Hand-over after the visit to the packing firm.

They lay flat packets into trays by hand and cannot staff the second shift. They want a small six-axis industrial arm that stands on the packing table and lifts with a vacuum plate. We expect to build 400 a year.

**Work.** Packets weigh up to 1.5 kg, are up to 60 mm thick and are turned to any angle. Some leave a quarter of the plate uncovered. Grip must build within 0.3 s, and the plate must enter a 280 by 160 mm tray pocket. The rating is 3 kg, tool included, with 90 N at the flange under braking, and 538 mm reach to the wrist centre. The arm turns about its base at 270°/s, at least 140° to either side. Later lines will place small parts, so it must repeat within 0.05 mm.

**Interfaces.** The table has holes for four M10 screws on a 150 mm square. It also has two 6 mm pins, 84 mm ahead of and behind the middle and 60 mm to its right. The foot may cover 220 mm square. Two people carry the arm between lines, so it may weigh 30 kg with its tool. Other grippers need an ISO 9409-1-31.5-4-M5 flange, and three air lines and eight signals close to the wrist. The cell supplies vacuum, 0.8 bar below atmosphere. The controller stands in their 230 V cabinet.

**Surroundings.** Cardboard dust, two shifts, wiped but never hosed. Nothing may hang along the outside, where cartons would snag it. A power cut must not drop the arm, and after a weekend switched off it must still know its position.

**Money.** Aim for 6,500 euros to make, without the cabinet. We are a small machine builder: tooling may cost 80,000 euros in all, and one fitter has one day per arm.

---

**What a packet on the end costs each joint**

I start at the tool, because every gram there is paid for at every joint. The links are 262 mm and 274 mm long with a 30 mm offset at the elbow, so the reach is 262 + √(274² + 30²) = 538 mm. From the wrist's tilt axis to the flange is 118 mm.

I rate the 3 kg with its centre 100 mm beyond the flange. At the wrist tilt (J5) that is 3 × 9.81 × 0.218 = 6.4 N·m. The real packet comes to the same. The cups' lips are 128 mm from the flange, so a 60 mm packet gives 1.5 × 9.81 × 0.276 = 4.1 N·m, and the 1.3 kg tool adds about 2.4. The wrist's own weight adds about 1.2, so J5 must hold roughly 7.7 N·m. With the arm straight out, the payload puts 3 × 9.81 × 0.754 = 22 N·m on the shoulder (J2). The links add about 38, so J2 holds 60.

A planetary gearhead with 3 arc-minutes of play would let the load wander 0.66 mm at 754 mm, against the 0.05 mm asked for. I therefore buy strain wave reducers with crossed roller output bearings. The belts go on the motor side, where their give is divided by the ratio.

A 400 W motor gives 1.27 N·m. Less 0.11 for seals and bearings, times 101 and 67% efficiency, that is 79 N·m at J2. The size 25 reducer is rated at 67, so the drive's current is limited to that. The others follow in the same way:

- J1: 400 W, size 20, 80:1, 34 N·m rated and 74 peak. It holds no weight. Taking 38 J at full speed as the turning energy, 74 N·m reaches 270°/s in about 0.22 s. The motor then runs at 45 × 81 = 3,645 rpm of the 6,000 allowed; a 160:1 unit would need 7,245.
- J3: 200 W, size 20, about 27 of 34 N·m.
- J4: 100 W, size 17, about 7.7 of 17 N·m.
- J5: 100 W, size 14, about 7.7 of 7.8 N·m. The motor could give 15, so the reducer sets the limit.
- J6: 50 W, size 14, 5.3 N·m. A packet gripped 50 mm off centre asks for 0.7.

Braking puts 90 N on the load. At J2 that is 90 × 0.754 = 68, plus 38 for the links' weight: 106 of 157 N·m peak, before the links' own braking. The sixteen M4 screws at the J2 output see 157 / (16 × 0.0385) = 255 N each at peak. At a friction of 0.15, about 3 kN of preload carries 450 N.

**Belts to the left, cables to the right**

Nothing may hang outside, so the harness and four hoses run within. A one-sided arm would save a cheek at each joint, but its cables would have to pass through the reducer and inside the belt. I accept that at J1 and J4, which are hollow and have no other side. At J2, J3 and J5 I use forks, with the reducer in one cheek and a hollow stub shaft with a ball bearing in the other. The harness gets bores of 62 and 48 mm at shoulder and elbow, and those belts come off without touching a cable. The support bearings float on their shafts, because the reducer alone locates the link.

Motors in line with the reducers would need no belts. At J2, though, the motor would end at least 30 + 34 + 120 = 184 mm from the middle, where the belted shoulder ends at 110 under its cover. So the J2 motor lies in the shoulder below the arm, the J3 motor in a hump on the arm's back, and the J5 motor across the forearm. The J1 motor stands upright below its reducer, 57.5 mm off the axis, and still fits a foot of 195 by 188 mm. The price of the hump is that J2 goes back only 60°; forward it goes 130°.

At J1 the harness twists over a free length of 445 mm, at J4 over 324 mm. At J5 it winds round a plastic tube like a clock spring. No wire crosses J6. Vacuum passes there between two X-rings round the flange.

**Where the arm must end**

J1 to J5 meet urethane pads 1° past their software limits. At J1 a lug under the shoulder meets a steel post in the base. Stall gives 74 / 0.0555 = 1.3 kN. On an 8 by 15 mm stem with an 18 mm lever that is about 150 MPa, below the steel's 235. In a full-speed crash the post bends and spares the castings. At J2 and J3 a milled dog runs in a track of the stub shaft. At stall the J3 dog's peg sees most: (74 + 27) / 0.0402 = 2.5 kN, or 200 MPa in shear against about 290 for 7075. The pull on the dogs' screws must still be worked out. A crash costs the dog and the shaft.

**Sand, sheet and five moulds**

The bought motors and reducers already weigh 10.2 kg. The links are A356 aluminium with 4.5 mm walls. Iron is 2.7 times as dense, and two kilograms of casting changed to iron would use up the margin to 30 kg. Milling the base from solid would start from a 21 kg block. Die casting cannot draw a steel core from rooms wider than their mouths, and six dies would strain the tooling budget. Sand casting on cores needs only patterns and core boxes, and suits 400 a year. Bearing seats and joint faces are then milled.

The covers are moulded in PC-ABS. The shoulder and fork covers are symmetrical, so one mould serves both sides, and five moulds make the six side covers and the elbow cap. J1 and J2 share a motor, as do J4 and J5, which also share a motor plate. Motor plates and brackets are laser cut.

**Sixteen cups and little air**

The tool is a hollow aluminium box, 250 by 144 by 29 mm. Evacuating the whole box would mean drawing more than 600 cm³, so a narrow manifold inside it feeds two rows of eight cups from about 6 cm³. Each cup has a 0.4 mm restrictor. With four cups open I estimate 0.61 bar of vacuum. Twelve cups on 141 mm² each then hold 12 × 141 × 0.061 = 103 N, against 44 N for a packet at three times its weight.

**Building and mending it**

Reducers, motors with plate and pulley, and the whole J6 drive are built as units on the bench. The arm then goes together from the base upwards; at each fork come link, reducer, stub shaft and belt. The harnesses go in while the base is open below and behind, and they part at plugs under the right arm cover. Two cables leave through a heavy-duty plug at the back. A lithium cell on a board behind a side hatch keeps the encoders' turn counts, and every motor has a brake that closes without power.

**Check against the brief**

- Payload 3 kg: not shown yet with its centre 100 mm beyond the flange. J5 has only about 0.1 N·m to spare, so the wrist's real weight must be worked out. 90 N in braking: missed at J5 if the wrist brakes at the load's 3 g, with 90 × 0.218 + 3 × 1.2 = 23.2 of 23 N·m. J5 needs a lighter wrist or a stronger reducer, then a test. J2 needs 106 of 157 N·m, to which the links' own braking must be added.
- Packet 1.5 kg, 60 mm thick: open, on the same J5 margin. Turned to any angle: met, J6 goes ±360°.
- Reach 538 mm: met. Turn: met, ±160°. Speed 270°/s: met by motor speed.
- Quarter of the plate uncovered: to be tested. Grip in 0.3 s: to be tested; I estimate 0.2 s.
- Tray pocket: met, 250 by 144 mm. Foot: met, 195 by 188 mm; above the table, the plug and its glands stand out 134 mm behind it.
- Mass: not shown until an arm is weighed. I budgeted 23.5 kg; the pieces add up to 26.9, and wires add 0.35: 27.3 of 30.
- Table screws, ISO flange: met, four M10 on 150 mm and four M5 on a 31.5 mm circle. Pins: both 6 mm holes are in place but round, so their tolerance over 168 mm must be worked out. Three air lines and eight signals: met, with eight signal wires and a common one, on the forearm 100 to 134 mm behind the tilt axis.
- Nothing along the outside: met; cables and hoses leave only at the back of the base. Controller in the cabinet: met, through two cables.
- Power cut: to be tested; J2's brake has to hold up to 60 / 101 = 0.6 N·m. Weekend: the cell's capacity must be set against the encoders' standby current; when it is renewed, the change may take only minutes.
- Repeatability 0.05 mm: to be tested.
- Dust and two-shift wear: to be tested. The covers have gaskets; the base's hatches and rear panel have none and must get them. Reducer and belt life must be worked out for the packing cycle.
- One fitter-day: to be tested. Bench units serve it.
- 6,500 euros and 80,000 for tooling: not costed. Sand patterns, shared covers and shared drives serve them.

The weak spots still open: both twisted harnesses are wear parts, whose life must be tested, and the J1 and J4 belts must be passed over them. The J4 stop track leaves about 2 mm of wall outside it, to be checked for (43 + 7.7) / 0.045 = 1.1 kN at stall, or thickened. A spare J2 or J3 stub shaft must be dowelled anew. J6 has no hard stop, but no wire there can wind up.

design.py (build123d, millimetres) builds the pieces and their assembly, and ends with product, the parts list, where each made piece names the folder of its shop programs. Its other words: bodies: what moves as one, the first standing still; joins: how the copies of a body hold; joints: a tree, each at 0 in the pose drawn; couples: gears, screws, belts and cables; order: each copy with the way it comes from, and how far; show: about six seconds of the product at work; stands: false if it is held, hung or bolted down; mounted: what a wall, door or bench holds; yearly: how many are made in a year; spec: the ratings, loads, sizes and flows of such a product; drives: what moves each axis; tools: tool points with their payload; harnesses: wires and cables with their ends, holds and runs, cut to length; tolerances: datums, sizes and fits that matter, by piece. Part 1 of 4:

FILE: design.py
"""Compact six-axis industrial arm, 3 kg payload and 538 mm reach, with a sixteen-cup vacuum plate.

Six hollow castings are joined by six strain wave reducers. Belts lie on the +y side, the harness on the -y side.
Each link is drawn in a frame of its own, whose origin lies on the axis that carries it.
All screws of reducers, motors, pulleys, stub shafts and tool are set with thread locker.
"""
import math
from collections import defaultdict, namedtuple
from functools import cache

from build123d import *


# ---------------------------------------------------------------- axes
J2_HEIGHT, ARM, OFFSET, FOREARM, HAND = 356, 262, 30, 274, 118
SEAM = 90  # from J3 to the J4 seam
FORK = FOREARM - SEAM
SWING, LEAN, RISE = 52, 32, 7
POSE = {"J1": -SWING, "J2": LEAN, "J3": 90 - LEAN - RISE, "J4": 0, "J5": 90 + RISE, "J6": SWING}
TRAVEL = {"J1": (-160, 160), "J2": (-60, 130), "J3": (-45, 150), "J4": (-160, 160), "J5": (-120, 120), "J6": (-360, 360)}
# Degrees from a software limit to its urethane pad, and from there on to the metal behind. The stops of J1 to J5 hold a stalled drive
# or a released brake. A crash at full speed costs J1 its post, and J2 or J3 its dog and stub shaft, which all unscrew
OVERRUN, BACKSTOP = 1, 2

BASE = Rot(0, 0, SWING)
SHOULDER = Pos(0, 0, J2_HEIGHT)
UPPER = SHOULDER * Rot(0, LEAN, 0)
ELBOW = UPPER * Pos(0, 0, ARM) * Rot(0, -LEAN - RISE, 0)
FORE = ELBOW * Pos(SEAM, 0, OFFSET)
WRIST = FORE * Pos(FORK, 0, 0) * Rot(0, RISE, 0)
TOOL = WRIST * Pos(0, 0, -HAND) * Rot(0, 0, SWING)
# Turns that point a feature's z to the front, the back, the belt side, the cable side and down
FRONT, BACK, LEFT, RIGHT, DOWN = Rot(0, 90, 0), Rot(0, -90, 0), Rot(-90, 0, 0), Rot(90, 0, 0), Rot(180, 0, 0)
HERE = Location()

# ---------------------------------------------------------------- shop sizes
WALL, STOCK, LAND = 4.5, 2, 5.5  # cast wall, machining stock, land under a cover
SHELL, COVER_FOOT = 2.5, 6  # wall of a moulded cover, and the foot that each of its screws clamps
CROWN_BLEND, EDGE_BREAK = 1.5, 0.3  # radius inside a cover's crown, chamfer on cut edges that a hand meets
FOAM, GASKET = 1.5, 1  # closed-cell gaskets: free, as they are drawn, and squeezed
SPIGOT, CORD = 1.2, 1  # spigot into a flexspline, cord of the O-rings
LEAD, PLAY, PILOT, GAP = 0.5, 0.04, 1.5, 1.5  # lead-in, play of a spigot, depth of a pilot, gap between links
TIGHT, LOOSE, END_PLAY = 0.02, 0.15, 0.3  # interference of a press fit, play of a spigot over 100 across, float of a bearing
JOURNAL_TIGHT, SHEET_TIGHT = 0.01, 0.09  # a bearing on its shaft (k5), a thin pressed rim in its bore
PITCH = {3: 0.5, 4: 0.7, 5: 0.8, 6: 1, 8: 1, 10: 1.5, 16: 1.5}
CLEAR = {3: 3.4, 4: 4.5, 5: 5.5, 6: 6.6}
HEAD = {3: (5.5, 2.5), 4: (7, 3), 5: (8.5, 4), 6: (10, 5)}  # ISO 4762: head, key
M3_COUNTERBORE = 6.5  # DIN 974-1

# ---------------------------------------------------------------- drives
# Hat-type strain wave units with a crossed roller bearing. z = 0 is the circular spline's face, the input is at +z.
# Teeth and rollers are left out, and each wave generator is ordered with its shaft
Gear = namedtuple("Gear", "size d ring_pcd ring_n m ring length hub pcd n bore journal race cup wall grams")
GEAR14 = Gear(14, 70, 64, 8, 3, 15.5, 24, 50, 44, 8, 14, 20, 32, 36, 9, 450)
GEAR17 = Gear(17, 80, 74, 12, 3, 18, 27, 60, 54, 16, 21, 25, 37, 43, 10, 630)
GEAR20 = Gear(20, 90, 84, 12, 3, 19.5, 29, 70, 62, 16, 24, 30, 42, 51, 10, 890)
GEAR25 = Gear(25, 110, 102, 12, 4, 23, 34, 85, 77, 16, 29, 35, 47, 63, 10, 1440)
INPUT_RACE, RACE_SUNK, CAP, CAP_HUB = 7, 3.5, 4.5, 8.5  # input bearing: width, depth in the flexspline; the input cap's flange and hub
INPUT_SEALS, SEAL_WIDE = {20: 28, 25: 32, 30: 37, 35: 42}, 4  # thin shaft seals between grease and belt: outside by bore
# Only two lips rub on an input shaft: the bearing behind the shaft seal is open, and the other has one seal, which faces away from the gear.
# Both run in the gear's grease
BEARINGS = {20: ("6804", 32, 7, 18), 25: ("6805", 37, 7, 22), 30: ("6806", 42, 7, 26), 35: ("6807", 47, 7, 29),
            40: ("6808", 52, 7, 33), 55: ("6811", 72, 9, 83), 70: ("6814", 90, 10, 134)}
# AC servos with brake and absolute encoder. z = 0 is the flange's face, the shaft points to +z. The 60 frames are ordered with a short shaft.
Servo = namedtuple("Servo", "watts side length flange spigot pcd m n shaft reach amps grams")
SERVO50 = Servo(50, 40, 79, 4.5, 30, 46, 4, 2, 8, 25, 0.7, 400)
SERVO100 = Servo(100, 40, 90, 4.5, 30, 46, 4, 2, 8, 25, 1.1, 480)
SERVO200 = Servo(200, 60, 101, 8, 50, 70, 5, 4, 14, 20, 1.4, 1160)
SERVO400 = Servo(400, 60, 120, 8, 50, 70, 5, 4, 14, 20, 2.5, 1480)
ENCODER_LONG, BRAKE_LONG, SOCKET_APART = 18, 22, 13
# Keys to DIN 6885, by shaft: width, depth in the shaft and in the hub. An 8 mm servo shaft comes with a 3 mm key; thin hollow shafts take small ones.
KEYS = {8: (3, 1.8, 1.4), 14: (5, 3, 2.3), 25: (2, 1.2, 1), 30: (3, 1.8, 1.4)}
MOTOR_KEY, INPUT_KEYS = 14, {8: 6, 14: 10, 25: 8, 30: 8}  # their lengths
# An end screw clamps a hub against the shoulder of a motor's or reducer's shaft. By shaft: thread, screw's length, washer's diameter and thickness
END_SCREWS, SHAFT_SHOULDER, HUB_PROUD = {8: (3, 8, 12, 2), 14: (5, 12, 20, 3.5)}, 3, 0.5
J5_SUNK = 1  # the J5 reducer's end washer lies in a recess of its pulley, to clear the fork cover
SHRINK = 0.03  # a pulley's bore under the size of a hollow shaft
BELT_PITCH, BELT_LINE, BELT_BACK, BELT_TOOTH = 5, 0.57, 1.7, 3  # HTD 5M
GROOVE_DEEP, GROOVE_R, TIP_R, TIP_ASIDE = 2.2, 1.6, 0.45, 2.07  # its groove: depth, root radius, tip radius and that one's centre
# fixed, moving: the reducer in the frames of its two links. heading, centres: where the motor lies from it.
# pulley, face: heights of the input pulley and of the motor's flange over the circular spline.
# way: 1 if the motor's shaft points as the input does. bolts: the motor plate's slots, x away from the reducer.
Drive = namedtuple("Drive", "gear ratio servo fixed moving heading centres teeth belt shaft pulley face way bolts")
J1_FACE, J2_FACE, J3_FACE, J4_FACE, J5_FACE, J6_FACE = 180, 30, 48.5, 13, 35, -77
J1 = Drive(GEAR20, 80, SERVO400, Pos(0, 0, J1_FACE) * DOWN, Pos(0, 0, J1_FACE - J2_HEIGHT) * DOWN,
           0, 57.5, 28, 9, 30, 38.5, 55, -1, ((-21.5, 48), (-21.5, -48), (4.5, 41), (4.5, -41)))
J2 = Drive(GEAR25, 100, SERVO400, Pos(0, J2_FACE, 0) * LEFT, Pos(0, J2_FACE, 0) * LEFT,
           90, 105, 20, 9, 14, 46, 38, 1, ((-24, 38), (-24, -38), (-10, 38), (-10, -38)))
J3 = Drive(GEAR20, 100, SERVO200, Pos(0, J3_FACE, ARM) * LEFT, Pos(0, J3_FACE, 0) * LEFT,
           116.5, 150, 20, 9, 14, 38.5, 30.5, 1, ((-40, 18), (-40, -18), (40, 18), (40, -18)))
J4 = Drive(GEAR17, 100, SERVO100, Pos(SEAM + J4_FACE, 0, OFFSET) * BACK, Pos(J4_FACE, 0, 0) * BACK,
           180, 45, 24, 9, 25, 46.5, 71, -1, ((-8, 27), (-8, -27), (8, 27), (8, -27)))
J5 = Drive(GEAR14, 80, SERVO100, Pos(FORK, J5_FACE, 0) * LEFT, Pos(0, J5_FACE, 0) * LEFT,
           180, 100, 16, 6, 8, 33.5, 15, 1, J4.bolts)
# Hollow stub shafts opposite the reducers. side: the inner link's half width; seat: the flange's face on the outer link.
# square: the bearing of the inner link's x at zero. zero: radius and bearing of the holes that a setting pin then passes.
Stub = namedtuple("Stub", "joint side seat journal bore spigot pcd n m flange thick square zero stop")
# A dog on the inner link runs in a track of the stub shaft: its radii and depth, the radius of the dog's screws, its peg, and the pads
Stop = namedtuple("Stop", "inner outer deep bolts peg pad")
STUB2 = Stub("J2", 62, 71, 70, 62, 115, 124, 8, 4, 133, 4, 0, (51, 145), Stop(39, 55.5, 14.5, 50, 6, (15, 10, 11)))
STUB3 = Stub("J3", 50, 58, 55, 48, 90, 96, 6, 3, 102, 3, 90, (40, 217.5), Stop(31, 43.5, 12.5, 39.2, 4, (11, 8, 9)))
STUB5 = Stub("J5", 36.5, 44, 40, 35, 56, 64, 4, 3, 71, 3, 90, (32, 0), None)
SETTING_PIN, PEG_LONG, DOG_HALF = 3, 7, 17  # half a dog is in degrees
PAD_R = 2.7  # the corners of pads and tracks. A pad's sizes: along the radius, thick, high
J1_STOP, J1_LUG, J1_PAD = 55.5, 20, (15, 7, 9)  # a lug under the shoulder meets a padded post in the base: radius, the lug's width
# The post is a steel T. It bears 2.3 kN, against 1.3 at stall, and bends at about 5.5: that takes J1's 38 J in 8 degrees
# and spares the castings
POST_T, POST_STEM, POST_FOOT, POST_ROOT, POST_BOLTS = 15, (8, 22), (58, 10), 2, 42
J4_STOP, J4_TRACK, J4_PAD = 45, 11, (6, 8, 7.5)  # a hardened pin in the forearm runs in a track in the elbow: radius, depth
J4_PIN, J4_PIN_LONG = 5, 24
J5_PAD = (8, 40, 2)  # the wrist comes down on the slopes of the fork's crotch

# ---------------------------------------------------------------- outer shapes
# An outline is a counter-clockwise chain of circles (x, z, radius; negative if hollow), joined by their tangents.
RING_Z, RING_R = 212, 91.5  # the J1 seam
BASE_FRONT, BASE_HALF, BASE_CORNER = 101, 94, 18
FOOT_BOLTS = 150  # four M10 from below
BASE_FLARE = ((137, 40), (131, 88), (120, 135), (107, 176), (RING_R - 1, RING_Z + STOCK))
NECK_X, NECK_HALF, NECK_LOW, NECK_TOP, NECK_BLEND = -98, 50, 24, 188, 5
HATCH_W, HATCH_H, HATCH_Z, HATCH_T, HATCH_EDGE = 100, 124, 105, 2, 6
SOLE_Z, SOLE_T = 4, 2
SOLE = ((86, 36, 6), (45, 77, 6), (-45, 77, 6), (-84, 36, 6), (-84, -36, 6), (-45, -77, 6), (45, -77, 6), (86, -36, 6))
PLUG_Z, PANEL_T, SOCKET_LONG, HOOD_LONG, HOOD_W, HOOD_H = 107, 5, 19, 74, 76, 92
GLANDS = {20: (31, 24, 13), 32: (-25, 36, 18)}  # thread: height over the plug's middle, body, cable

CHEEK_R, CHEEK_IN, CHEEK_OUT, SADDLE = 78, 64, 92, -74
SHIELD = ((0, 0, CHEEK_R - 1), (-248, -130, -200), (-30, -111, 18), (30, -111, 18), (248, -130, -200))
SHIELD_TOP = ((0, 6, 45), (-20, -16, 21), (-6, -34, 28), (6, -34, 28), (20, -16, 21))
SHIELD_SCREWS = ((0, 72.5), (-69.5, -20), (-38, -121), (38, -121), (69.5, -20))
FOOT = ((RING_R - 1, -118), (86, -94), (72, -72), (57, -60))  # the shoulder's round foot: radius, height from J2

BARREL_R, ARM_SIDE, ARM_BULGE, CROTCH = 68, 86, 7.5, 97
KIDNEY = ((184, 66, -213), (0, ARM, 55), (371, 9, 500), (-80, 96, 43.5))
ARM_OUTLINE = (*KIDNEY, (0, 0, BARREL_R - ARM_BULGE), (9, 100, -36))
ARM_FLARE = (-77, 99, 54)
ARM_RELIEF = ((0, 0, CHEEK_R + 2), (-30, -5, 64), (10, 10, 76))  # room for the cheek's head, and for its flanks at both ends of J2
KIDNEY_SCREWS = ((-29.5, 117), (21, 210), (-58, 260), (-104, 150), (-88, 58))

# Elbow sections along the forearm: x, half width, bottom, top, fullness
ELBOW_BACK = -56
ELBOW_ROWS = ((-58, 42, -42, 65, 4), (-50, 43.5, -45, 67.5, 3.9), (-34, 45.7, -50, 71.5, 3.7), (-12, 47.5, -54, 75.5, 3.4),
              (14, 48, -56, 78, 3.05), (36, 48.5, -55.5, 79, 2.7), (53, 49, -53, 79.5, 2.45), (65, 49.5, -47, 80, 2.35),
              (75, 50, -35, 80, 2.25), (83, 50, -23, 80, 2.05), (88, 50, -20, 80, 2), (92, 50, -20, 80, 2))
ELBOW_SCREWS = ((-37, -8), (37, -8), (-24, 57.5), (24, 57.5))  # rear cap

TINE_IN, TINE_OUT, FORK_CROTCH = 43.5, 62, 110
BLADE = ((FORK + 1, 1, 42), (130, -153, 200), (56, 22, 27), (56, -22, 27), (130, 153, 200), (FORK + 1, -1, 42))
BLADE_TOP = ((198, 8, 14), (142, -86, 120), (54, 16, 7), (54, -16, 7), (142, 86, 120), (198, -8, 14))
BLADE_SCREWS = tuple((x, s * z) for s in (1, -1) for x, z in ((55, 44.5), (120, 43), (160, 40.5)))
FORK_OUTLINE = (*BLADE[:3], (-20, 20, 27), (-20, -20, 27), *BLADE[3:])
FORK_BELL = ((50, 5), (55, 16), (66, 27), (75, 35), (84, 52))  # radius, x
MARK_LONG, MARK_WIDE = 10, 2  # J4 zero mark on each side of the seam

WRIST_END, WRIST_HALF, WRIST_BOLTS = -78, 41.5, 66
WRIST_OUTLINE = ((0, 0, 41), (-35, -90, 10), (35, -90, 10))
J6_MOTOR, J6_SQUARE, J6_SPLIT, J6_HEADS, J6_PILOT, J6_D, J6_BORE = -68, (86, 82, 7), -80.5, -84, 74, 80, 71
# The vacuum keeps out of the reducer: it goes down a drilling in the J6 housing's wall to a groove between two X-rings on the flange
DUCT, DUCT_WAY, NIPPLE_D, NIPPLE_DEEP, NIPPLE_HIGH = 2.5, Rot(0, 0, 150), 3, 4, 13
NIPPLE = DUCT_WAY * Pos((J6_D + J6_BORE) / 4, 0, J6_SPLIT)
X_CORD, X_RINGS, AIR_GROOVE, J6_FLOOR = 1.8, (3.7, 9.9), 6.8, 11.8  # heights over the flange's face
DUCT_PLUG, PLUG_D, PLUG_T = DUCT_WAY * Pos(31.5, 0, 1 - HAND) * DOWN, 14, 3.5  # closes the pocket that joins drilling and groove
# ISO 9409-1-31.5-4-M5
ISO_RIM, ISO_RECESS, ISO_PCD, ISO_DOWEL, FLANGE_HUB, FLANGE_DISC = 40, 20, 31.5, 5, 12.5, 4.5
DISC_T, STEM_FLANGE, STEM_D, STEM_LONG, STEM_BORE, STEM_PCD, STEM_FOOT = 5.5, 3, 31, 54, 8, 68, 20
PLATE_L, PLATE_W, PLATE_H, PLATE_ROOF, PLATE_LID = 250, 144, 29, 3, 4
CUP_ROWS, CUP_COLUMNS, CUP_PITCH, CUP_APART, CUP_STEM, CUP_COLLAR = 2, 8, 30, 80, 23, (6, 1.5)
CUP_NECK, CUP_SEAT, CUP_BARB = 4, 3.6, (5, 2.5)  # length of a cup's neck, the seat that stretches it, the barb behind it

# rim, crown: outlines at the foot and the top; without a crown the cover is domed. gate: the bearing of the mould's gate on the rim
Cover = namedtuple("Cover", "rim crown high screws gate")
SKIRT, NOTCH = 4, 7  # upright edge of a cover, recess for a screw head
GATE_RELIEF, GATE_RELIEF_R = 0.8, 12  # a gasket's edge stands back from the gate's vestige: depth, radius


# ---------------------------------------------------------------- outlines and lofts
def tangents(circles, inset=0):
    """For each circle of a chain: centre, radius, and the bearings at which the outline meets and leaves it."""
    leave = []
    for (x0, y0, r0), (x1, y1, r1) in zip(circles, (*circles[1:], circles[0])):
        leave.append(math.atan2(y1 - y0, x1 - x0) - math.acos((r0 - r1) / math.hypot(x1 - x0, y1 - y0)))
    chain = []
    for (x, y, r), start, end in zip(circles, (leave[-1], *leave), leave):
        sweep = (end - start) % math.tau if r > 0 else -((start - end) % math.tau)
        chain.append((Vector(x, y), r - inset, start, start + sweep))
    return chain


def outline(shape, inset=0):
    """The closed wire of an outline, moved inward by inset."""
    arcs = [[c + Vector(math.cos(a), math.sin(a)) * r for a in (a0, (a0 + a1) / 2, a1)]
            for c, r, a0, a1 in tangents(shape, inset)]
    return Wire([edge for arc, after in zip(arcs, arcs[1:] + arcs[:1])
                 for edge in (Edge.make_three_point_arc(*arc), Edge.make_line(arc[2], after[0]))])


def oblong(width, height, radius, x=0, y=0):
    a, b = width / 2 - radius, height / 2 - radius
    return (x + a, y + b, radius), (x - a, y + b, radius), (x - a, y - b, radius), (x + a, y - b, radius)


def oval(half, low, high, fullness):
    """A superellipse: fullness 2 is an ellipse, 4 a cushion."""
    turns = [math.radians(a) for a in range(-90, 270, 15)]
    reach = [(abs(math.cos(t)) ** fullness + abs(math.sin(t)) ** fullness) ** (-1 / fullness) for t in turns]
    points = [Vector(half * r * math.cos(t), (low + high + (high - low) * r * math.sin(t)) / 2) for t, r in zip(turns, reach)]
    return Wire([Edge.make_spline(points, periodic=True, parameters=list(range(len(points) + 1)))])


def slab(shape, *rows, ruled=False):
    """A side outline lofted across the link, through rows of (y, inset)."""
    return Solid.make_loft([Pos(0, y, 0) * RIGHT * outline(shape, inset) for y, inset in rows], ruled)


def crowned(shape, *rows, ruled=False):
    """The same on both sides of the parting plane y = 0, where the first row lies."""
    return slab(shape, *[(-y, inset) for y, inset in rows[:0:-1]], *rows, ruled=ruled)


def prism(shape, y0, y1, inset=0):
    return Solid.extrude(Pos(0, y0, 0) * RIGHT * Face(outline(shape, inset)), (0, y1 - y0, 0))


def rod(place, d, z0, z1):
    return Solid.make_cylinder(d / 2, abs(z1 - z0), Plane(place * Pos(0, 0, min(z0, z1))))


def across(x, z, d, y0, y1):
    return rod(Pos(x, 0, z) * LEFT, d, y0, y1)


def spun(*profile):
    """A solid of revolution about z through (radius, z); a list among the points is a curved stretch."""
    runs = [[Vector(r, 0, z) for r, z in (part if isinstance(part, list) else [part])] for part in profile]
    edges = []
    for run, after in zip(runs, runs[1:] + runs[:1]):
        edges += [Edge.make_spline(run)] if len(run) > 1 else []
        edges.append(Edge.make_line(run[-1], after[0]))
    return Solid.revolve(Face(Wire(edges)), 360, Axis.Z)


def circle_of(place, pcd, count, phase=0.5):
    return [place * Rot(0, 0, 360 * (k + phase) / count) * Pos(pcd / 2, 0, 0) for k in range(count)]


def corners(place, width, height):
    return [place * Pos(a * width / 2, b * height / 2, 0) for a in (1, -1) for b in (1, -1)]


def up(place, z):
    return place * Pos(0, 0, z)


def flank(x, y, z):
    """A place on a link's side, looking outward."""
    return Pos(x, y, z) * (LEFT if y > 0 else RIGHT)


# ---------------------------------------------------------------- machined features
# Each stands at its mouth, with z toward the tool.
#   face: all above the place goes     recess, seat (bored, with a lead-in): more = the opening that is there already
#   pocket: more = outline, d = cutter   track, sector (with square ends): more = (radius, from, to)   slot: more = length along x
#   gland (a groove in a bore's wall; more = the bore), hole, tap, ream, spot (flat-bottomed), sink (90 degrees)
Cut = namedtuple("Cut", "kind place d depth more", defaults=(0,))


def cuts(kind, places, d, depth, more=0):
    return [Cut(kind, place, d, depth, more) for place in places]


def pilot_drill(cut):
    """Size and full depth of the drill that makes a hole, or goes before its tap or reamer."""
    if cut.kind == "tap":
        return cut.d - PITCH[cut.d], cut.depth + 2 * PITCH[cut.d]
    return (round(cut.d - 0.2, 1), cut.depth + 1) if cut.kind == "ream" else (cut.d, cut.depth)


def sector(wide, radius, start, end):
    with BuildSketch() as plan:
        with BuildLine():
            outer, inner = (CenterArc((0, 0), radius + side * wide / 2, start, end - start) for side in (1, -1))
            Line(outer @ 0, inner @ 0)
            Line(outer @ 1, inner @ 1)
        make_face()
        fillet(plan.vertices(), PAD_R)
    return plan.face()


@cache
def cutter(kind, d, depth, more):
    r = d / 2
    with BuildPart() as tool:
        if kind == "face":
            Box(900, 900, 40, align=(Align.CENTER, Align.CENTER, Align.MIN))
        elif kind in ("recess", "spot", "gland"):
            add(rod(HERE, d, -depth, 0))
        elif kind == "seat":
            add(spun((0, 0), (0, -depth), (r, -depth), (r, -LEAD), (r + LEAD, 0)))
        elif kind == "sink":
            add(spun((0, 0), (0, -r), (r, 0)))
        elif kind == "pocket":
            extrude(Face(outline(more)), depth, dir=(0, 0, -1))
        elif kind == "sector":
            extrude(sector(d, *more), depth, dir=(0, 0, -1))
        elif kind in ("track", "slot"):
            with BuildSketch():
                if kind == "slot":
                    SlotCenterToCenter(more, d)
                elif more[2] - more[1] < 360:
                    SlotArc(Edge.make_circle(more[0], start_angle=more[1], end_angle=more[2]), d)
                else:
                    Circle(more[0] + r)
                    Circle(more[0] - r, mode=Mode.SUBTRACT)
            extrude(amount=depth, dir=(0, 0, -1))
        else:
            drill, deep = pilot_drill(Cut(kind, HERE, d, depth))
            step = [(drill / 2, -deep), (drill / 2, -depth)] if drill < d else []
            add(spun((0, 0), (0, -deep - drill / 2 * math.tan(math.radians(20))), *step, (r, -depth), (r, 0)))
    return tool.part.solid()


def machine(features):
    """Takes the features out of the part that is being built: faces and bores one by one, then the holes."""
    drilled = ("hole", "tap", "ream")
    shaped = lambda c: c.place * cutter(c.kind, c.d, c.depth, c.more)
    for cut in features:
        if cut.kind not in drilled:
            add(shaped(cut), mode=Mode.SUBTRACT)
    if holes := [shaped(cut) for cut in features if cut.kind in drilled]:
        add(holes, mode=Mode.SUBTRACT)


def o_ring_groove(place, bore):
    """In a face: the cord is squeezed by a quarter and fills 70%."""
    return Cut("track", place, 1.5 * CORD, 0.75 * CORD, ((bore + CORD) / 2, 0, 360))


def zero_mark(place, long):
    """An engraved line along y."""
    return Cut("slot", place * Rot(0, 0, 90), 1, 0.4, long)


def grease_ring(gear):
    """The bore of the O-ring under a circular spline, between its teeth and its screws."""
    return gear.pcd - 2 * gear.m - 1


def ring_bolts(place, gear, z):
    return circle_of(up(place, z), gear.ring_pcd, gear.ring_n)


def hub_bolts(place, gear, z):
    return circle_of(up(place, z), gear.pcd, gear.n)


def tube_bolts(place, gear, above=0):
    return circle_of(up(place * DOWN, gear.wall + above), gear.pcd - 10.5, 2, 0)


def motor_place(drive):
    place = drive.fixed * Rot(0, 0, drive.heading) * Pos(drive.centres, 0, drive.face)
    return place if drive.way > 0 else place * DOWN


def plate_thick(drive):
    """A motor plate gives the motor's screws one diameter of thread."""
    return drive.servo.m


def plate_seat(drive):
    """The middle of the face that a motor plate lies on, looking at the plate."""
    return drive.fixed * Rot(0, 0, drive.heading) * Pos(drive.centres, 0, drive.face - plate_thick(drive) * (drive.way < 0))


def plate_bolts(drive):
    return [plate_seat(drive) * Pos(x, y, 0) for x, y in drive.bolts]


def stub_place(stub, x=0, z=0):
    return flank(x, -stub.seat, z)


def dog_peg(stop):
    return Pos(stop.bolts + 1, 0, 0)


def dog_bolts(stop):
    return [Rot(0, 0, angle) * Pos(stop.bolts, 0, 0) for angle in (-9, 9)]


def stub_dowels(place, stub):
    return circle_of(place, stub.pcd, 2, 0) if stub.stop else []


def setting_hole(stub):
    return Rot(0, 0, stub.zero[1]) * Pos(stub.zero[0], 0, 0)


def pad_pocket(floor, pad):
    return Cut("pocket", up(floor, pad[2] + 1), 4, pad[2] + 1, oblong(*pad[:2], PAD_R))


def output_cuts(drive):
    """The wall that a circular spline drives: pilot, sliding seat of the input bearing (H7), O-ring and bolt circle."""
    g, at = drive.gear, drive.moving
    return [Cut("seat", up(at, PILOT), g.hub, PILOT, g.race - 9), Cut("seat", at, g.race, INPUT_RACE, g.race - 9), o_ring_groove(at, grease_ring(g)),
            Cut("recess", up(at, -INPUT_RACE), g.race - 4, g.wall - INPUT_RACE + STOCK + 1, g.race - 9),
            *cuts("hole", hub_bolts(at, g, 0), CLEAR[g.m], g.wall + STOCK + 1),
            Cut("recess", up(at, -g.wall - STOCK - 1) * DOWN, g.pcd + HEAD[g.m][0] + 0.5, STOCK + 1, g.race - 9)]


def ledge_cuts(drive, deep):
    """The ledge that a reducer's outer ring is bolted to."""
    g, ledge = drive.gear, drive.gear.length - drive.gear.ring
    return [Cut("seat", up(drive.fixed, ledge + deep), g.d, deep, g.hub - 2),
            Cut("recess", up(drive.fixed, ledge), g.hub + 3, ledge - PILOT - GAP + 1, g.hub - 2),
            *cuts("tap", ring_bolts(drive.fixed, g, ledge), g.m, ledge - PILOT)]


def stub_cuts(stub, x=0, z=0):
    """The seat of a stub shaft in the outer link."""
    at, thick = stub_place(stub, x, z), stub.seat - stub.side
    return [Cut("recess", up(at, STOCK + 1), stub.flange + 1, STOCK + 1, stub.spigot - 5),
            Cut("seat", at, stub.spigot, thick, stub.spigot - 5), *cuts("tap", circle_of(at, stub.pcd, stub.n), stub.m, thick),
            *cuts("ream", stub_dowels(at, stub), stub.m, thick - 1)]


def race_cuts(stub):
    """The tight seat (N7) of a support bearing in the inner link, and the holes for the setting pin and the dog."""
    at, (_, race, wide, _) = flank(0, -stub.side, 0), BEARINGS[stub.journal]
    features = [Cut("seat", at, race - TIGHT, wide, race - 7), Cut("recess", up(at, -wide), race - 2, 4, race - 7),
                Cut("ream", at * Rot(0, 0, -stub.square) * setting_hole(stub), SETTING_PIN, 5)]
    if stop := stub.stop:
        features += [Cut("ream", at * dog_peg(stop), stop.peg, PEG_LONG + 1), *cuts("tap", [at * p for p in dog_bolts(stop)], stub.m, 14.5)]
    return features


def cover_bolts(cover, y):
    return [flank(x, y, z) for x, z in cover.screws]


def rim_cuts(cover, y):
    return [cut for side in (y, -y) for cut in (Cut("face", flank(0, side, 0), 0, STOCK), *cuts("tap", cover_bolts(cover, side), 3, 8))]


def cover_bosses(cover, y0, y1):
    return [across(x, z, 10, side * y0, side * y1) for x, z in cover.screws for side in (1, -1)]


# Cable brackets: the foot lies along +x, the cable along y
TIE_T, TIE_WIDE, TIE_HIGH, TIE_HOLES = 1.5, 22, 16, ((8, 6), (8, -6))
SHOULDER_TIE = flank(16, -STUB2.seat, -100)  # low enough to hold the harness off the J2 motor's end
ARM_TIES = [flank(-80, -32, 88) * Rot(0, 0, 180), flank(-24, -STUB3.seat, 189) * Rot(0, 0, -26.5)]
PLUG_PAD = ARM_TIES[1] * Pos(-14, 0, 0) * Rot(0, 0, 180)
FORK_TIE, TIE_BAR = flank(125, -48, -26) * Rot(0, 0, 90), Pos(41, -52, 0)
FORK_FINGERS, FINGER = (TIE_BAR, up(TIE_BAR, -32)), 13


def tie_bolts(place):
    return [place * Pos(x, y, 0) for x, y in TIE_HOLES]


def tie_pad(place, reach=16, under=6):
    return place * Solid.extrude(Pos(0, 0, -under) * Face(outline(oblong(reach + 1, 26, 4, reach / 2 + 0.5))), (0, 0, under + STOCK))


def tie_cuts(place):
    return [Cut("pocket", up(place, STOCK + 1), 10, STOCK + 1, oblong(24, 28, 5.5, 6)), *cuts("tap", tie_bolts(place), 3, 8)]


def tie_finger(bar):
    """It stands out from a cast bar, along the harness that is tied to it. The tie lies between the bar and the finger's T head."""
    return rod(bar * RIGHT, 6, 0, FINGER).fuse(rod(bar * Pos(0, -FINGER, 0), 7, -8, 8))


def earth_boss(place):
    return rod(place, 11, -9, STOCK)


def earth_cuts(place):
    """A bare face and an M4 thread of its own for a link's earth wire."""
    return [Cut("spot", up(place, STOCK + 1), 14, STOCK + 1), Cut("tap", place, 4, 8.5)]


SHOULDER_COVER = Cover(SHIELD, SHIELD_TOP, 17, SHIELD_SCREWS, -90)
ARM_COVER = Cover(KIDNEY, None, 21, KIDNEY_SCREWS, 0)
FORK_COVER = Cover(BLADE, BLADE_TOP, 19, BLADE_SCREWS, 180)
ELBOW_CAP = Cover(oblong(82, 105, 24, 0, 11.5), None, 19, ELBOW_SCREWS, 0)


# ---------------------------------------------------------------- base
DECK, BASE_SEAM = J1_FACE - PILOT - GAP, Pos(0, 0, RING_Z - 0.5)
PANEL = Pos(NECK_X, 0, PLUG_Z) * BACK
PANEL_H, PANEL_W, PANEL_BOLTS, SOCKET_BOLTS, PANEL_WINDOW = 156, 98, (142, 86), (132, 62), (112, 52, 9)
HATCHES = [flank(0, side * (BASE_HALF - HATCH_T), HATCH_Z) for side in (1, -1)]
HATCH_BOLTS, HATCH_RECESS = (HATCH_W - 2 * HATCH_EDGE, HATCH_H - 2 * HATCH_EDGE), oblong(HATCH_W + 1, HATCH_H + 1, 6.5)
SOLE_PLACE, SOLE_BOLTS = Pos(0, 0, SOLE_Z) * DOWN, (124, 124)
AIR_INLETS = [Pos(-BASE_HALF + 3, 66, z) * BACK for z in (45, 63, 81, 99)]
EARTH = flank(82, 0.5 - BASE_HALF, 31)
# Two shelves, faced from below, carry the harness's anchor with the earth screws, and the board's tray
SHELF_Y, SHELF_Z, TRAY_X = 69, 24, -8
SHELVES = [Pos(0, SHELF_Y, SHELF_Z) * DOWN, Pos(TRAY_X, -SHELF_Y, SHELF_Z) * DOWN]
ANCHOR_BOLTS, BASE_EARTHS, TRAY_BOLTS = (circle_of(SHELVES[k], apart, 2, 0) for k, apart in ((0, 14), (0, 38), (1, 38)))
# The J1 post comes up through a window in the deck, which leaves it room to bend
POST_SEAT, POST_WINDOW = Pos(-J1_STOP, 0, DECK + 0.5 + J1_PAD[2] - POST_STEM[1]) * DOWN, (POST_T + 0.4, 26, 3.5)
POST_SCREWS = circle_of(POST_SEAT, POST_BOLTS, 2)


def base_plan(inset):
    """The square foot, its back drafted from the parting."""
    a, b, r = BASE_HALF - BASE_CORNER, BASE_FRONT - BASE_CORNER, BASE_CORNER
    plan = ((b, a, r), (2 - a, a, r), (-a, 0, r), (2 - a, -a, r), (b, -a, r))
    return Solid.extrude(Pos(0, 0, -STOCK) * Face(outline(plan, inset)), (0, 0, RING_Z + 2 * STOCK))


def base_neck(inset):
    side = oblong(70, NECK_TOP - NECK_LOW, 8, NECK_X - STOCK + 35, (NECK_TOP + NECK_LOW) / 2)
    return crowned(side, (0, inset - 1.5), (NECK_HALF - inset, inset), ruled=True)


@cache
def base_skin():
    with BuildPart() as skin:
        add(base_plan(0))
        add(spun((0, -STOCK), (BASE_FLARE[0][0], -STOCK), list(BASE_FLARE), (0, RING_Z + STOCK)), mode=Mode.INTERSECT)
        fillet(skin.edges(Select.NEW), 16)
        add(base_neck(0))
        fillet(skin.edges(Select.NEW), NECK_BLEND)
        with BuildSketch(Plane.YZ):  # the undercut between the feet, and the groove over it
            Polygon((BASE_HALF + 1, 24), (BASE_HALF - 8, 8), (BASE_HALF - 8, -5), (BASE_HALF + 1, -5), align=None)
            mirror(about=Plane.YZ)
        extrude(amount=56, both=True, mode=Mode.SUBTRACT)
        with BuildSketch(Plane.YZ):
            Polygon((BASE_HALF + 1, 42), (BASE_HALF - 1.5, 39), (BASE_HALF + 1, 36), align=None)
            mirror(about=Plane.YZ)
        extrude(amount=BASE_FRONT, both=True, mode=Mode.SUBTRACT)
    return skin.part


def well(grow):
    """The dish in which the shoulder's neck turns."""
    return spun((0, DECK - grow), (64 + grow / 2, DECK - grow), (84 + grow, 200 - grow / 2), (84 + grow, 230), (0, 230))


@cache
def base_room():
    with BuildPart() as room:
        add(base_plan(WALL))
        flare = [(r - WALL - 0.3, z) for r, z in BASE_FLARE[:-1]] + [(94, 196)]
        add(spun((0, 12), (flare[0][0], 12), flare, (0, 196)), mode=Mode.INTERSECT)
        add(base_neck(7))
        add([well(WALL), spun((0, DECK), (0, J1_FACE - 13.5), (GEAR20.d / 2 + 5, J1_FACE - 13.5), (66, DECK - 6), (76, DECK + 8))], mode=Mode.SUBTRACT)
        add([rod(p, 13, -55, STOCK) for p in plate_bolts(J1)], mode=Mode.SUBTRACT)
        add([rod(p, 26, 0, 25) for p in corners(HERE, FOOT_BOLTS, FOOT_BOLTS)], mode=Mode.SUBTRACT)
        add([rod(p, 15, -8, 5) for p in AIR_INLETS], mode=Mode.SUBTRACT)
        add(rod(EARTH, 13, -9, -1), mode=Mode.SUBTRACT)
        extrude(up(POST_SEAT, STOCK) * Face(outline(oblong(POST_T + 4, POST_FOOT[0] + 4, 4))), 22, dir=(0, 0, 1), mode=Mode.SUBTRACT)
        with Locations(*[shelf * Pos(0, math.copysign(8, -shelf.position.Y), -3) for shelf in SHELVES]):
            Box(50, 28, 10, mode=Mode.SUBTRACT)
        for hatch in HATCHES:
            with Locations(hatch):
                Box(HATCH_W + 4, HATCH_H + 4, 12, mode=Mode.SUBTRACT)
            extrude(up(hatch, -8) * Face(outline(oblong(HATCH_W - 18, HATCH_H - 18, 14))), 14, dir=Plane(hatch).z_dir)
        with Locations((0, BASE_HALF, 12), (0, -BASE_HALF, 12)):
            Box(130, 24, 24, rotation=(45, 0, 0), mode=Mode.SUBTRACT)
        mouth = tuple((x - math.copysign(4 if abs(x) > 60 else 8, x), y - math.copysign(8 if abs(x) > 60 else 7, y), r) for x, y, r in SOLE)
        extrude(Pos(0, 0, -6) * Face(outline(mouth)), 22, dir=(0, 0, 1))
        extrude(up(PANEL, -14) * Face(outline(oblong(*PANEL_WINDOW), -6)), 22, dir=(-1, 0, 0))
        add([well(0), rod(J1.fixed, GEAR20.hub - 1, 0, 20)])
    return room.part


def j1_pads():
    return [Pos(-J1_STOP, side * (POST_STEM[0] + J1_PAD[1]) / 2, DECK + 0.5) for side in (1, -1)]


BASE_CUTS = [
    Cut("face", DOWN, 0, STOCK), Cut("pocket", DOWN, 10, SOLE_Z, SOLE),
    *cuts("tap", corners(DOWN, FOOT_BOLTS, FOOT_BOLTS), 10, 17), *cuts("tap", corners(SOLE_PLACE, *SOLE_BOLTS), 3, 9.5),
    *cuts("ream", [DOWN * Pos(x, 60, 0) for x in (84, -84)], 6, 7),  # locating pins
    *ledge_cuts(J1, 4), *cuts("spot", [up(p, STOCK + 1) for p in plate_bolts(J1)], 16, STOCK + 1), *cuts("tap", plate_bolts(J1), 4, 10),
    Cut("face", BASE_SEAM, 0, STOCK + 0.5), Cut("pocket", Pos(-J1_STOP, 0, DECK + 0.5), 6, 13.5, oblong(*POST_WINDOW)),
    Cut("pocket", up(POST_SEAT, STOCK + 1), 10, STOCK + 1, oblong(POST_T + 7, POST_FOOT[0] + 7, 5.5)), *cuts("tap", POST_SCREWS, 6, 14.5),
    *cuts("pocket", [up(shelf, STOCK + 1) for shelf in SHELVES], 10, STOCK + 1, oblong(62, 14, 5.5)),
    *cuts("tap", ANCHOR_BOLTS + BASE_EARTHS + TRAY_BOLTS, 4, 9.5),
    Cut("slot", flank(0, BASE_HALF, RING_Z - 2) * Rot(0, 0, 90), MARK_WIDE, 3.5, 6),  # J1 zero mark
    Cut("face", PANEL, 0, STOCK + 1.5), *cuts("tap", corners(PANEL, *PANEL_BOLTS), 4, 9),
    *cuts("spot", [up(p, 3) for p in AIR_INLETS], 14, 3), *cuts("tap", AIR_INLETS, 8, 10.5),
    *[cut for hatch in HATCHES for cut in (Cut("pocket", up(hatch, HATCH_T), 10, HATCH_T, HATCH_RECESS),
                                           *cuts("tap", corners(hatch, *HATCH_BOLTS), 3, 7.5))],
    Cut("spot", up(EARTH, 1.5), 11, 1.5), Cut("tap", EARTH, 5, 11)]


@cache
def make_base():
    with BuildPart() as part:
        add(base_skin())
        add(base_room(), mode=Mode.SUBTRACT)
        machine(BASE_CUTS)
    return part.part


# ---------------------------------------------------------------- shoulder
SEAM_Z = RING_Z + 1 - J2_HEIGHT
DISH, DISH_T = J1_FACE + 8 - J2_HEIGHT, 8  # the floor that takes the arm's tipping moment into the hub
SADDLE_PLACE, SADDLE_LID, SADDLE_BOLTS = Pos(0, 0, SADDLE), 88, (81, 80)
LUG = ((61, DISH - 7.5, 2), (74.5, DISH + 8, 2), (38, DISH + 8, 2), (38, DISH - 7.5, 2))
J1_END, POST_HALF = 180 - TRAVEL["J1"][1] - OVERRUN, POST_STEM[0] / 2 + J1_PAD[1]  # the lug's flanks are milled to lie flat on the post's pads
SHOULDER_EARTH = flank(-35, -76, -72)
CHEEK_CORE = oblong(100, 24, 3, 0, SADDLE - WALL - 12)  # cores out the corners where the cable side's cheek meets saddle and foot
CHEEK_ARCH = (0, -131, 110)  # the window that the J2 motor's leads pass has a blunt lip: x, z, diameter


def saddle_gap(grow):
    """The room between the cheeks that the upper arm sweeps."""
    floor = ((42, SADDLE + 20, 20), (130, 0, 10), (130, 110, 10), (-130, 110, 10), (-130, -96, 10), (-48, SADDLE - 20, -20))
    gap = prism(floor, -CHEEK_IN - grow, CHEEK_IN + grow, -grow)
    return gap.fillet(7, gap.faces().filter_by(Axis.Y).edges())


@cache
def shoulder_skin():
    low = J1_FACE - J2_HEIGHT - PILOT - STOCK
    with BuildPart() as skin:
        add(spun((0, low), (39, low), [(40.5, DISH - 6), (42.8, DISH - 1.6), (48, DISH)], (64, DISH), (80, SEAM_Z - 9), (80, SEAM_Z),
                 [(RING_R, SEAM_Z), *FOOT], (0, FOOT[-1][1])))
        add(crowned(SHIELD, (0, -2.5), (110, 0.5)))
        fillet(skin.edges(Select.NEW), 13)
        add(saddle_gap(0), mode=Mode.SUBTRACT)
        fillet(skin.edges(Select.NEW), 4)
        Box(400, 2 * (CHEEK_OUT + STOCK), 400, mode=Mode.INTERSECT)
        add(prism(LUG, -J1_LUG / 2, J1_LUG / 2))
        with Locations(up(SADDLE_PLACE, 5)):
            Box(SADDLE_LID + 1, 2 * CHEEK_IN, 10, mode=Mode.SUBTRACT)
    return skin.part


@cache
def shoulder_room():
    floor, motor = J1_FACE - J2_HEIGHT + GEAR20.wall + STOCK, -J2.centres
    with BuildPart() as room:
        add(spun((0, floor), (35, floor), (40, DISH + DISH_T), (61, DISH + DISH_T), (75.5, SEAM_Z - 6.5), (75.5, SEAM_Z + WALL),
                 (RING_R - WALL, SEAM_Z + WALL), [(r - WALL, z - 2) for r, z in FOOT], (0, FOOT[-1][1] - 2)))
        add(saddle_gap(WALL), mode=Mode.SUBTRACT)
        add(prism(CHEEK_CORE, 0, -CHEEK_IN - 1))
        add(across(*CHEEK_ARCH, -CHEEK_IN - WALL, -CHEEK_OUT) & prism(SHIELD, 0, -CHEEK_OUT, WALL - 0.5))
        add([prism(SHIELD, side * (STUB2.seat + STOCK), side * (CHEEK_OUT + 6), WALL - 0.5) for side in (1, -1)])
        add(cover_bosses(SHOULDER_COVER, STUB2.seat + 1, CHEEK_OUT + 8), mode=Mode.SUBTRACT)
        add([prism(oblong(112, 36, 4, 0, motor + 20), 60, J2_FACE + J2.face + STOCK), tie_pad(SHOULDER_TIE),
             tie_pad(SHOULDER_TIE * Pos(0, 17, 0)), earth_boss(SHOULDER_EARTH)], mode=Mode.SUBTRACT)
        add(prism(oblong(63, 74, 2, 0, motor + 5.5), 50, 80))  # the motor goes in high and drops into place
        with BuildSketch(Plane.YZ):  # over this ramp it is tilted out, with cover and saddle lid off and the upper arm in place
            Polygon((75, motor - 32), (81, motor - 32), (88, motor - 19), (75, motor - 19), align=None)
        extrude(amount=31.7, both=True)
        add(across(0, 0, STUB2.spigot - 2 * STOCK, -80, 80))
        extrude(up(SADDLE_PLACE, -8) * Face(outline(oblong(72, 114, 3))), 12, dir=(0, 0, 1))
    return room.part


CARRIER, CARRIER_T = flank(0, STUB2.seat, 0), STUB2.seat - CHEEK_IN + STUB2.thick
SHOULDER_CUTS = [
    Cut("face", up(J1.moving, PILOT), 0, STOCK), *output_cuts(J1),
    *cuts("pocket", [Rot(0, 0, side * J1_END) * Pos(J1_STOP + 1, -side * POST_HALF / 2, DISH - 10.5) * DOWN for side in (1, -1)],
          6, 9.5, oblong(27, POST_HALF, 3.5)),
    Cut("slot", flank(0, CHEEK_OUT + 1, SEAM_Z + 2) * Rot(0, 0, 90), MARK_WIDE, 2.5, 6),  # J1 zero mark
    Cut("hole", Pos(CHEEK_R + 1, -74, 4) * FRONT, 3, 3), *earth_cuts(SHOULDER_EARTH),
    *cuts("tap", tube_bolts(J1.moving, GEAR20), 3, 5.5),
    *rim_cuts(SHOULDER_COVER, CHEEK_OUT), *stub_cuts(STUB2), *tie_cuts(SHOULDER_TIE),
    *[cut._replace(place=Rot(0, 0, 180) * cut.place) for cut in stub_cuts(STUB2)],
    Cut("pocket", up(plate_seat(J2), 6), 10, 6, oblong(34, 90, 5.5, -16)), *cuts("tap", plate_bolts(J2), 4, 9.5),
    Cut("pocket", flank(0, CHEEK_OUT, -J2.centres - 15), 6, 7, oblong(65, 12, 3.5)),  # the sill that the motor plate passes
    *cuts("tap", corners(SADDLE_PLACE, *SADDLE_BOLTS), 3, 6)]


@cache
def make_shoulder():
    with BuildPart() as part:
        add(shoulder_skin())
        add(shoulder_room(), mode=Mode.SUBTRACT)
        machine(SHOULDER_CUTS)
    return part.part


# ---------------------------------------------------------------- upper arm
ARM_CROWN = ((0, -ARM_BULGE), (ARM_SIDE + STOCK, -0.3))
ARM_EARTH = ARM_TIES[0] * Pos(26, 0, 0)


def arm_waist(side, grow):
    """What is left away beside the barrel: the shoulder's cheek lies there, and the arm flares out from it to the cover."""
    x, z, r = ARM_FLARE
    slope = Face(Wire.make_polygon([(r + 24 - grow, 0, STUB2.side + 1 - grow), (r - 4 - 1.4 * grow, 0, ARM_SIDE + 7), (r + 60, 0, ARM_SIDE + 7),
                                    (r + 60, 0, STUB2.side + 1 - grow)]))
    waist = Pos(x, 0, z) * RIGHT * Rot(0, 0, 178) * Solid.revolve(slope, 184, Axis.Z)
    return waist if side < 0 else waist.mirror(Plane.XZ)


def elbow_gap(grow):
    gap = ((0, ARM, CROTCH), (110, ARM - 20, 60), (110, ARM + 120, 20), (-140, ARM + 120, 20), (-140, ARM + 30, 20))
    return prism(gap, -STUB3.side - GAP - grow, STUB3.side + GAP + grow, -grow)


@cache
def arm_skin():
    with BuildPart() as skin:
        add(crowned(ARM_OUTLINE, *ARM_CROWN))
        add(elbow_gap(0), mode=Mode.SUBTRACT)
        fillet(skin.edges(Select.NEW), 3)
        for side in (1, -1):
            add(arm_waist(side, 0), mode=Mode.SUBTRACT)
            add([flank(x, side * STUB2.side, z) * Solid.make_cone(r, r + 1, 30) for x, z, r in ARM_RELIEF], mode=Mode.SUBTRACT)
        rims = skin.edges().filter_by(GeomType.BSPLINE)
        fillet([edge for edge in rims if math.isclose(abs((edge @ 0.5).Y), STUB2.side, abs_tol=0.01)], 4)
        add(flank(0, 1 - STUB2.side, 0) * Solid.make_cone(58, 57, STOCK + 1))
    return skin.part


@cache
def arm_room():
    with BuildPart() as room:
        add(crowned(ARM_OUTLINE, *[(min(y, ARM_SIDE - 4), inset + WALL) for y, inset in ARM_CROWN]))
        for side in (1, -1):
            add(arm_waist(side, WALL), mode=Mode.SUBTRACT)
            add([across(x, z, 2 * (r + WALL) + 1, side * (STUB2.side - WALL), side * 100) for x, z, r in ARM_RELIEF], mode=Mode.SUBTRACT)
            add(prism(KIDNEY, side * 70, side * (ARM_SIDE + 6), LAND))
        add(elbow_gap(WALL), mode=Mode.SUBTRACT)
        add([across(0, 0, 150, J2_FACE - 6, J2_FACE), rod(J2.moving, GEAR25.hub + 9, -GEAR25.wall - STOCK, PILOT + STOCK),
             across(0, 0, 115, -STUB2.side, 13 - STUB2.side)], mode=Mode.SUBTRACT)
        add([across(0, ARM, 110, 50, J3_FACE + 13.5), across(0, ARM, 110, -50, -STUB3.seat - STOCK)], mode=Mode.SUBTRACT)
        add(cover_bosses(ARM_COVER, ARM_SIDE - 13, ARM_SIDE + 8), mode=Mode.SUBTRACT)
        with Locations(*[plate_seat(J3) * Pos(x, 0, -2.5) for x in (-41, 41)]):  # two bridges carry the J3 motor
            Box(16, 130, 9, mode=Mode.SUBTRACT)
        add([tie_pad(ARM_TIES[0], 44), tie_pad(ARM_TIES[1]), tie_pad(PLUG_PAD)], mode=Mode.SUBTRACT)
        add(across(0, ARM, STUB3.flange + 2, -STUB3.seat - STOCK, -ARM_SIDE - 6))
        add([across(0, 0, GEAR25.d + 8, J2_FACE + 8, 70), across(0, 0, GEAR25.race - 8, 0, 50), across(0, 0, 84, -70, -40),
             across(0, ARM, GEAR20.hub - 1, 45, 70), across(0, ARM, STUB3.spigot - 2 * STOCK, -70, -45)])
    return room.part

ARM_CUTS = [
    *rim_cuts(ARM_COVER, ARM_SIDE), Cut("recess", up(J2.moving, PILOT + STOCK + 1), GEAR25.hub + 12, STOCK + 1, GEAR25.race - 9),
    Cut("recess", flank(0, -STUB2.side - STOCK - 1, 0), 120, STOCK + 1, 83), *race_cuts(STUB2), *output_cuts(J2),
    *ledge_cuts(J3, 4), *stub_cuts(STUB3, 0, ARM), *tie_cuts(ARM_TIES[0]), *tie_cuts(ARM_TIES[1]), *tie_cuts(PLUG_PAD),
    Cut("pocket", up(ARM_EARTH, STOCK + 1), 10, STOCK + 1, oblong(24, 27, 5.5, -5, -6.5)), Cut("tap", ARM_EARTH, 4, 8.5),
    Cut("pocket", up(plate_seat(J3), STOCK + 1), 10, STOCK + 1, ((45, 20, 6), (30, 27, 6), (-30, 27, 6), (-45, 20, 6),
                                                                 (-45, -20, 6), (-30, -27, 6), (30, -27, 6), (45, -20, 6))),
    *cuts("tap", plate_bolts(J3), 4, 8.5)]


@cache
def make_upper_arm():
    with BuildPart() as part:
        add(arm_skin())
        add(arm_room(), mode=Mode.SUBTRACT)
        machine(ARM_CUTS)
    return part.part


# ---------------------------------------------------------------- elbow
J4_WALL = SEAM + J4_FACE - GEAR17.length - CAP  # the face that the J4 reducer is bolted to
BULKHEAD, J4_AXIS = J4_WALL - 8, Pos(0, 0, OFFSET) * FRONT
CAP_PLACE = Pos(ELBOW_BACK, 0, 0) * Rot(0, 0, -90) * RIGHT
CAP_BOLTS = [CAP_PLACE * Pos(y, z, 0) for y, z in ELBOW_SCREWS]
ELBOW_FACE, ELBOW_EARTH = up(J4_AXIS, SEAM - 0.5), Pos(BULKHEAD - 5, 26, 44) * BACK
J4_END = 180 - TRAVEL["J4"][1] - OVERRUN  # from the chin, where the stop pin meets a pad
J4_PADS = [ELBOW_FACE * Rot(0, 0, side * (J4_END - math.degrees((J4_PIN + J4_PAD[1]) / 2 / J4_STOP))) * Pos(J4_STOP, 0, -J4_PAD[2] - 1)
           for side in (1, -1)]


def elbow_loft(rows):
    return Solid.make_loft([Plane.YZ.offset(x) * oval(*row) for x, *row in rows])


@cache
def elbow_skin():
    with BuildPart() as skin:
        add(elbow_loft(ELBOW_ROWS))
        add([flank(0, side * 20, 0) * Solid.make_cone(48, 46.5, STUB3.side + STOCK - 20) for side in (1, -1)])
        for place in (Pos(48, 0, 74), Pos(42, 0, -49) * DOWN):  # lugs on the crown and under the chin
            add(place * spun((0, 0), (9, 0), [(8, 7), (5, 9.3), (0, 10)]))
        add(flank(22, -36, 55) * spun((0, 0), (7.5, 0), (6, 9), (5, 10), (0, 10)))  # and one on the side
    return skin.part


@cache
def elbow_room():
    rows = [(x - 4 * (x < ELBOW_BACK), half - WALL, low + WALL * (1.3 if x > 60 else 1), high - WALL, n) for x, half, low, high, n in ELBOW_ROWS[:-3]]
    with BuildPart() as room:
        add(elbow_loft(rows))
        add(rod(J4_AXIS, 200, BULKHEAD, SEAM), mode=Mode.SUBTRACT)
        add([rod(J3.moving, GEAR20.hub + 9, -GEAR20.wall - STOCK, 5), across(0, 0, 90, -55, 12 - STUB3.side)], mode=Mode.SUBTRACT)
        with Locations(*[plate_seat(J4) * Pos(0, y, -4.5) for y in (-37, 37)]):  # two shelves with pads carry the J4 motor
            Box(28, 30, 7, mode=Mode.SUBTRACT)
        with Locations(*[plate_seat(J4) * Pos(0, y, 0) for y in (-26.5, 26.5)]):
            Box(24, 9, 2 * STOCK, mode=Mode.SUBTRACT)
        add(rod(flank(0, -STUB3.side, 0) * dog_bolts(STUB3.stop)[0], 8, -17, 0), mode=Mode.SUBTRACT)
        add([earth_boss(ELBOW_EARTH), *(rod(place, 9, -14, 8) for place in CAP_BOLTS)], mode=Mode.SUBTRACT)
        add([rod(J4_AXIS, GEAR17.race + 12, 55, SEAM), rod(J4_AXIS, GEAR17.d - 2 * STOCK, J4_WALL + STOCK, SEAM + 6),
             across(0, 0, GEAR20.race - 8, 30, 56), across(0, 0, 66, -56, -30)])
        add(Pos(BULKHEAD, 0, OFFSET - J4.centres) * FRONT * Solid.make_cone(12, 9, 3))  # room for the belt to pass the motor's shaft
    return room.part


ELBOW_CUTS = [
    *[Cut("recess", flank(0, side * (STUB3.side + STOCK + 1), 0), 98, STOCK + 1, hole) for side, hole in ((1, 33), (-1, 65))],
    *race_cuts(STUB3), *output_cuts(J3),
    Cut("slot", flank(SEAM - MARK_LONG / 2 + 1, -51, OFFSET), MARK_WIDE, 2, MARK_LONG),
    Cut("spot", flank(61, -50, 1), 9, 2.8), Cut("hole", flank(61, -47.2, 1), 3, 1.5),
    Cut("face", ELBOW_FACE, 0, STOCK + 0.5), Cut("seat", ELBOW_FACE, GEAR17.d, SEAM - 0.5 - J4_WALL, GEAR17.race + 11),
    Cut("track", ELBOW_FACE, J4_PIN + 1, J4_TRACK, (J4_STOP, J4_END - BACKSTOP + 0.5, 360 - J4_END + BACKSTOP - 0.5)),
    *[pad_pocket(place, J4_PAD) for place in J4_PADS], *earth_cuts(ELBOW_EARTH),
    *cuts("tap", ring_bolts(J4_AXIS, GEAR17, J4_WALL), 3, 9),
    Cut("face", CAP_PLACE, 0, STOCK), *cuts("tap", CAP_BOLTS, 3, 8),
    Cut("pocket", up(plate_seat(J4), STOCK + 1), 20, STOCK + 1, oblong(40, 64, 10.5)), *cuts("tap", plate_bolts(J4), 4, 9.5)]


@cache
def make_elbow():
    with BuildPart() as part:
        add(elbow_skin())
        add(elbow_room(), mode=Mode.SUBTRACT)
        machine(ELBOW_CUTS)
    return part.part


# ---------------------------------------------------------------- forearm
FORK_CROWN = ((0, -4), (TINE_OUT + STOCK, -0.3))
FORK_LID_PLACE, FORK_LID, FORK_LID_BOLTS = Pos(FORK_CROTCH, 0, 0) * FRONT, (65, 70, 8), (44, 60)
AIR_OUTLETS = [Pos(50, y, 51.5) for y in (2, 16, 30)]
USER_PORT, FORK_EARTH = Pos(84, 20, 51.5), flank(125, -56, 22)
FORK_FACE = Pos(0.5, 0, 0) * BACK
FORK_PIN, FORK_PIN_DEEP = FORK_FACE * Pos(J4_STOP, 0, 0), J4_PIN_LONG - J4_TRACK - 0.5
WRIST_GAP = ((FORK_CROTCH - 6, 31, -6), (FORK_CROTCH - 6, -31, -6), (78, -100, 10), (260, -100, 10), (260, 100, 10), (78, 100, 10))


def wrist_gap(grow):
    return prism(WRIST_GAP, -TINE_IN - grow, TINE_IN + grow, -grow)


def j5_pads():
    centre, r, bearing, _ = tangents(WRIST_GAP)[0]
    slope = Pos(centre.X, 0, centre.Y) * Rot(0, -90 - math.degrees(bearing), 0) * Pos(-6, 0, -r)
    return [slope, DOWN * slope]


@cache
def fork_skin():
    with BuildPart() as skin:
        add(crowned(FORK_OUTLINE, *FORK_CROWN))
        add(FRONT * spun((0, 0.5 - STOCK), (50, 0.5 - STOCK), list(FORK_BELL), (90, 250), (0, 250)), mode=Mode.INTERSECT)
        fillet(skin.edges(Select.NEW).filter_by_position(Axis.Y, -TINE_OUT, TINE_OUT), 10)
        add(wrist_gap(0), mode=Mode.SUBTRACT)
        fillet(skin.edges(Select.NEW), 2.5)
        add([across(FORK, 0, 80, side * (STUB5.side + GAP), side * (TINE_IN + 1)) for side in (1, -1)])
    return skin.part


@cache
def fork_room():
    floor = J4_FACE + GEAR17.wall + STOCK
    with BuildPart() as room:
        add(crowned(FORK_OUTLINE, *[(min(y, TINE_OUT - 4), inset + WALL) for y, inset in FORK_CROWN]))
        add(FRONT * spun((0, floor), (33, floor), (37, 18), (50, 18), (72, 39), (80, 55), (85, 250), (0, 250)), mode=Mode.INTERSECT)
        add([prism(BLADE, side * 50, side * (TINE_OUT + 6), LAND) for side in (1, -1)])
        add(wrist_gap(WALL), mode=Mode.SUBTRACT)
        add(cover_bosses(FORK_COVER, TINE_IN + 3, TINE_OUT + 8), mode=Mode.SUBTRACT)
        with Locations(*[plate_seat(J5) * Pos(0, z, -2.5) for z in (-37, 37)]):  # two shelves carry the J5 motor
            Box(28, 30, 9, mode=Mode.SUBTRACT)
        add([tie_pad(FORK_TIE, under=2), rod(TIE_BAR, 7, -55, 55), earth_boss(FORK_EARTH)], mode=Mode.SUBTRACT)
        add([tie_finger(place * DOWN) for place in FORK_FINGERS], mode=Mode.SUBTRACT)
        with Locations((66, 18, 52)):  # pad for the user ports
            Box(60, 46, 12, mode=Mode.SUBTRACT)
        add([rod(FRONT, GEAR17.d + 8, -6, J4_FACE - PILOT - STOCK), rod(FRONT, GEAR17.race - 8, 0, 30), rod(FRONT, 62, 100, 114),
             across(FORK, 0, GEAR14.hub - 1, 30, 52), across(FORK, 0, STUB5.spigot - 2 * STOCK, -52, -30),
             across(FORK, 0, STUB5.flange + 3, -52, -STUB5.seat - STOCK)])
        add(rod(FORK_PIN, 13, -FORK_PIN_DEEP, STOCK + 1), mode=Mode.SUBTRACT)
    return room.part


FORK_CUTS = [
    *rim_cuts(FORK_COVER, TINE_OUT), *ledge_cuts(J5, 4.5), *stub_cuts(STUB5, FORK, 0), *tie_cuts(FORK_TIE),
    Cut("pocket", up(plate_seat(J5), STOCK + 1), 10, STOCK + 1, oblong(40, 70, 5.5)), *cuts("tap", plate_bolts(J5), 4, 8.5),
    Cut("slot", flank(MARK_LONG / 2 - 1, -53, 0), MARK_WIDE, 4, MARK_LONG), *earth_cuts(FORK_EARTH),
    Cut("ream", stub_place(STUB5, FORK) * setting_hole(STUB5), SETTING_PIN, 7), Cut("ream", FORK_PIN, J4_PIN - TIGHT, FORK_PIN_DEEP),
    Cut("face", FORK_FACE, 0, STOCK), Cut("recess", FORK_FACE, GEAR17.d + 2, J4_FACE - PILOT - STOCK - 1, GEAR17.d - 4),
    Cut("recess", up(J4.moving, PILOT + STOCK + 1), GEAR17.d + 2, STOCK + 1, GEAR17.race - 9),
    *output_cuts(J4)[:-1], *cuts("spot", circle_of(up(J4.moving * DOWN, GEAR17.wall + STOCK + 1), 11, 8), 50, STOCK + 1),
    *cuts("tap", tube_bolts(J4.moving, GEAR17), 3, 5.5), *cuts("tap", corners(FORK_LID_PLACE, *FORK_LID_BOLTS), 3, 6),
    *cuts("spot", [up(p, 3) for p in AIR_OUTLETS], 13, 3), *cuts("tap", AIR_OUTLETS, 8, 8),
    Cut("spot", up(USER_PORT, 3), 22, 3), Cut("tap", USER_PORT, 16, 9)]


@cache
def make_forearm():
    with BuildPart() as part:
        add(fork_skin())
        add(fork_room(), mode=Mode.SUBTRACT)
        machine(FORK_CUTS)
    return part.part


# ---------------------------------------------------------------- wrist
WRIST_FACE = Pos(0, 0, WRIST_END) * DOWN
WRIST_EARTH = Pos(30, 0, J6_MOTOR)  # the earth screw on the adapter
WRIST_TUBE, WRIST_TUBE_PCD = flank(0, -25.5, 0), 42  # two ribs behind the support bearing carry the J5 cable tube
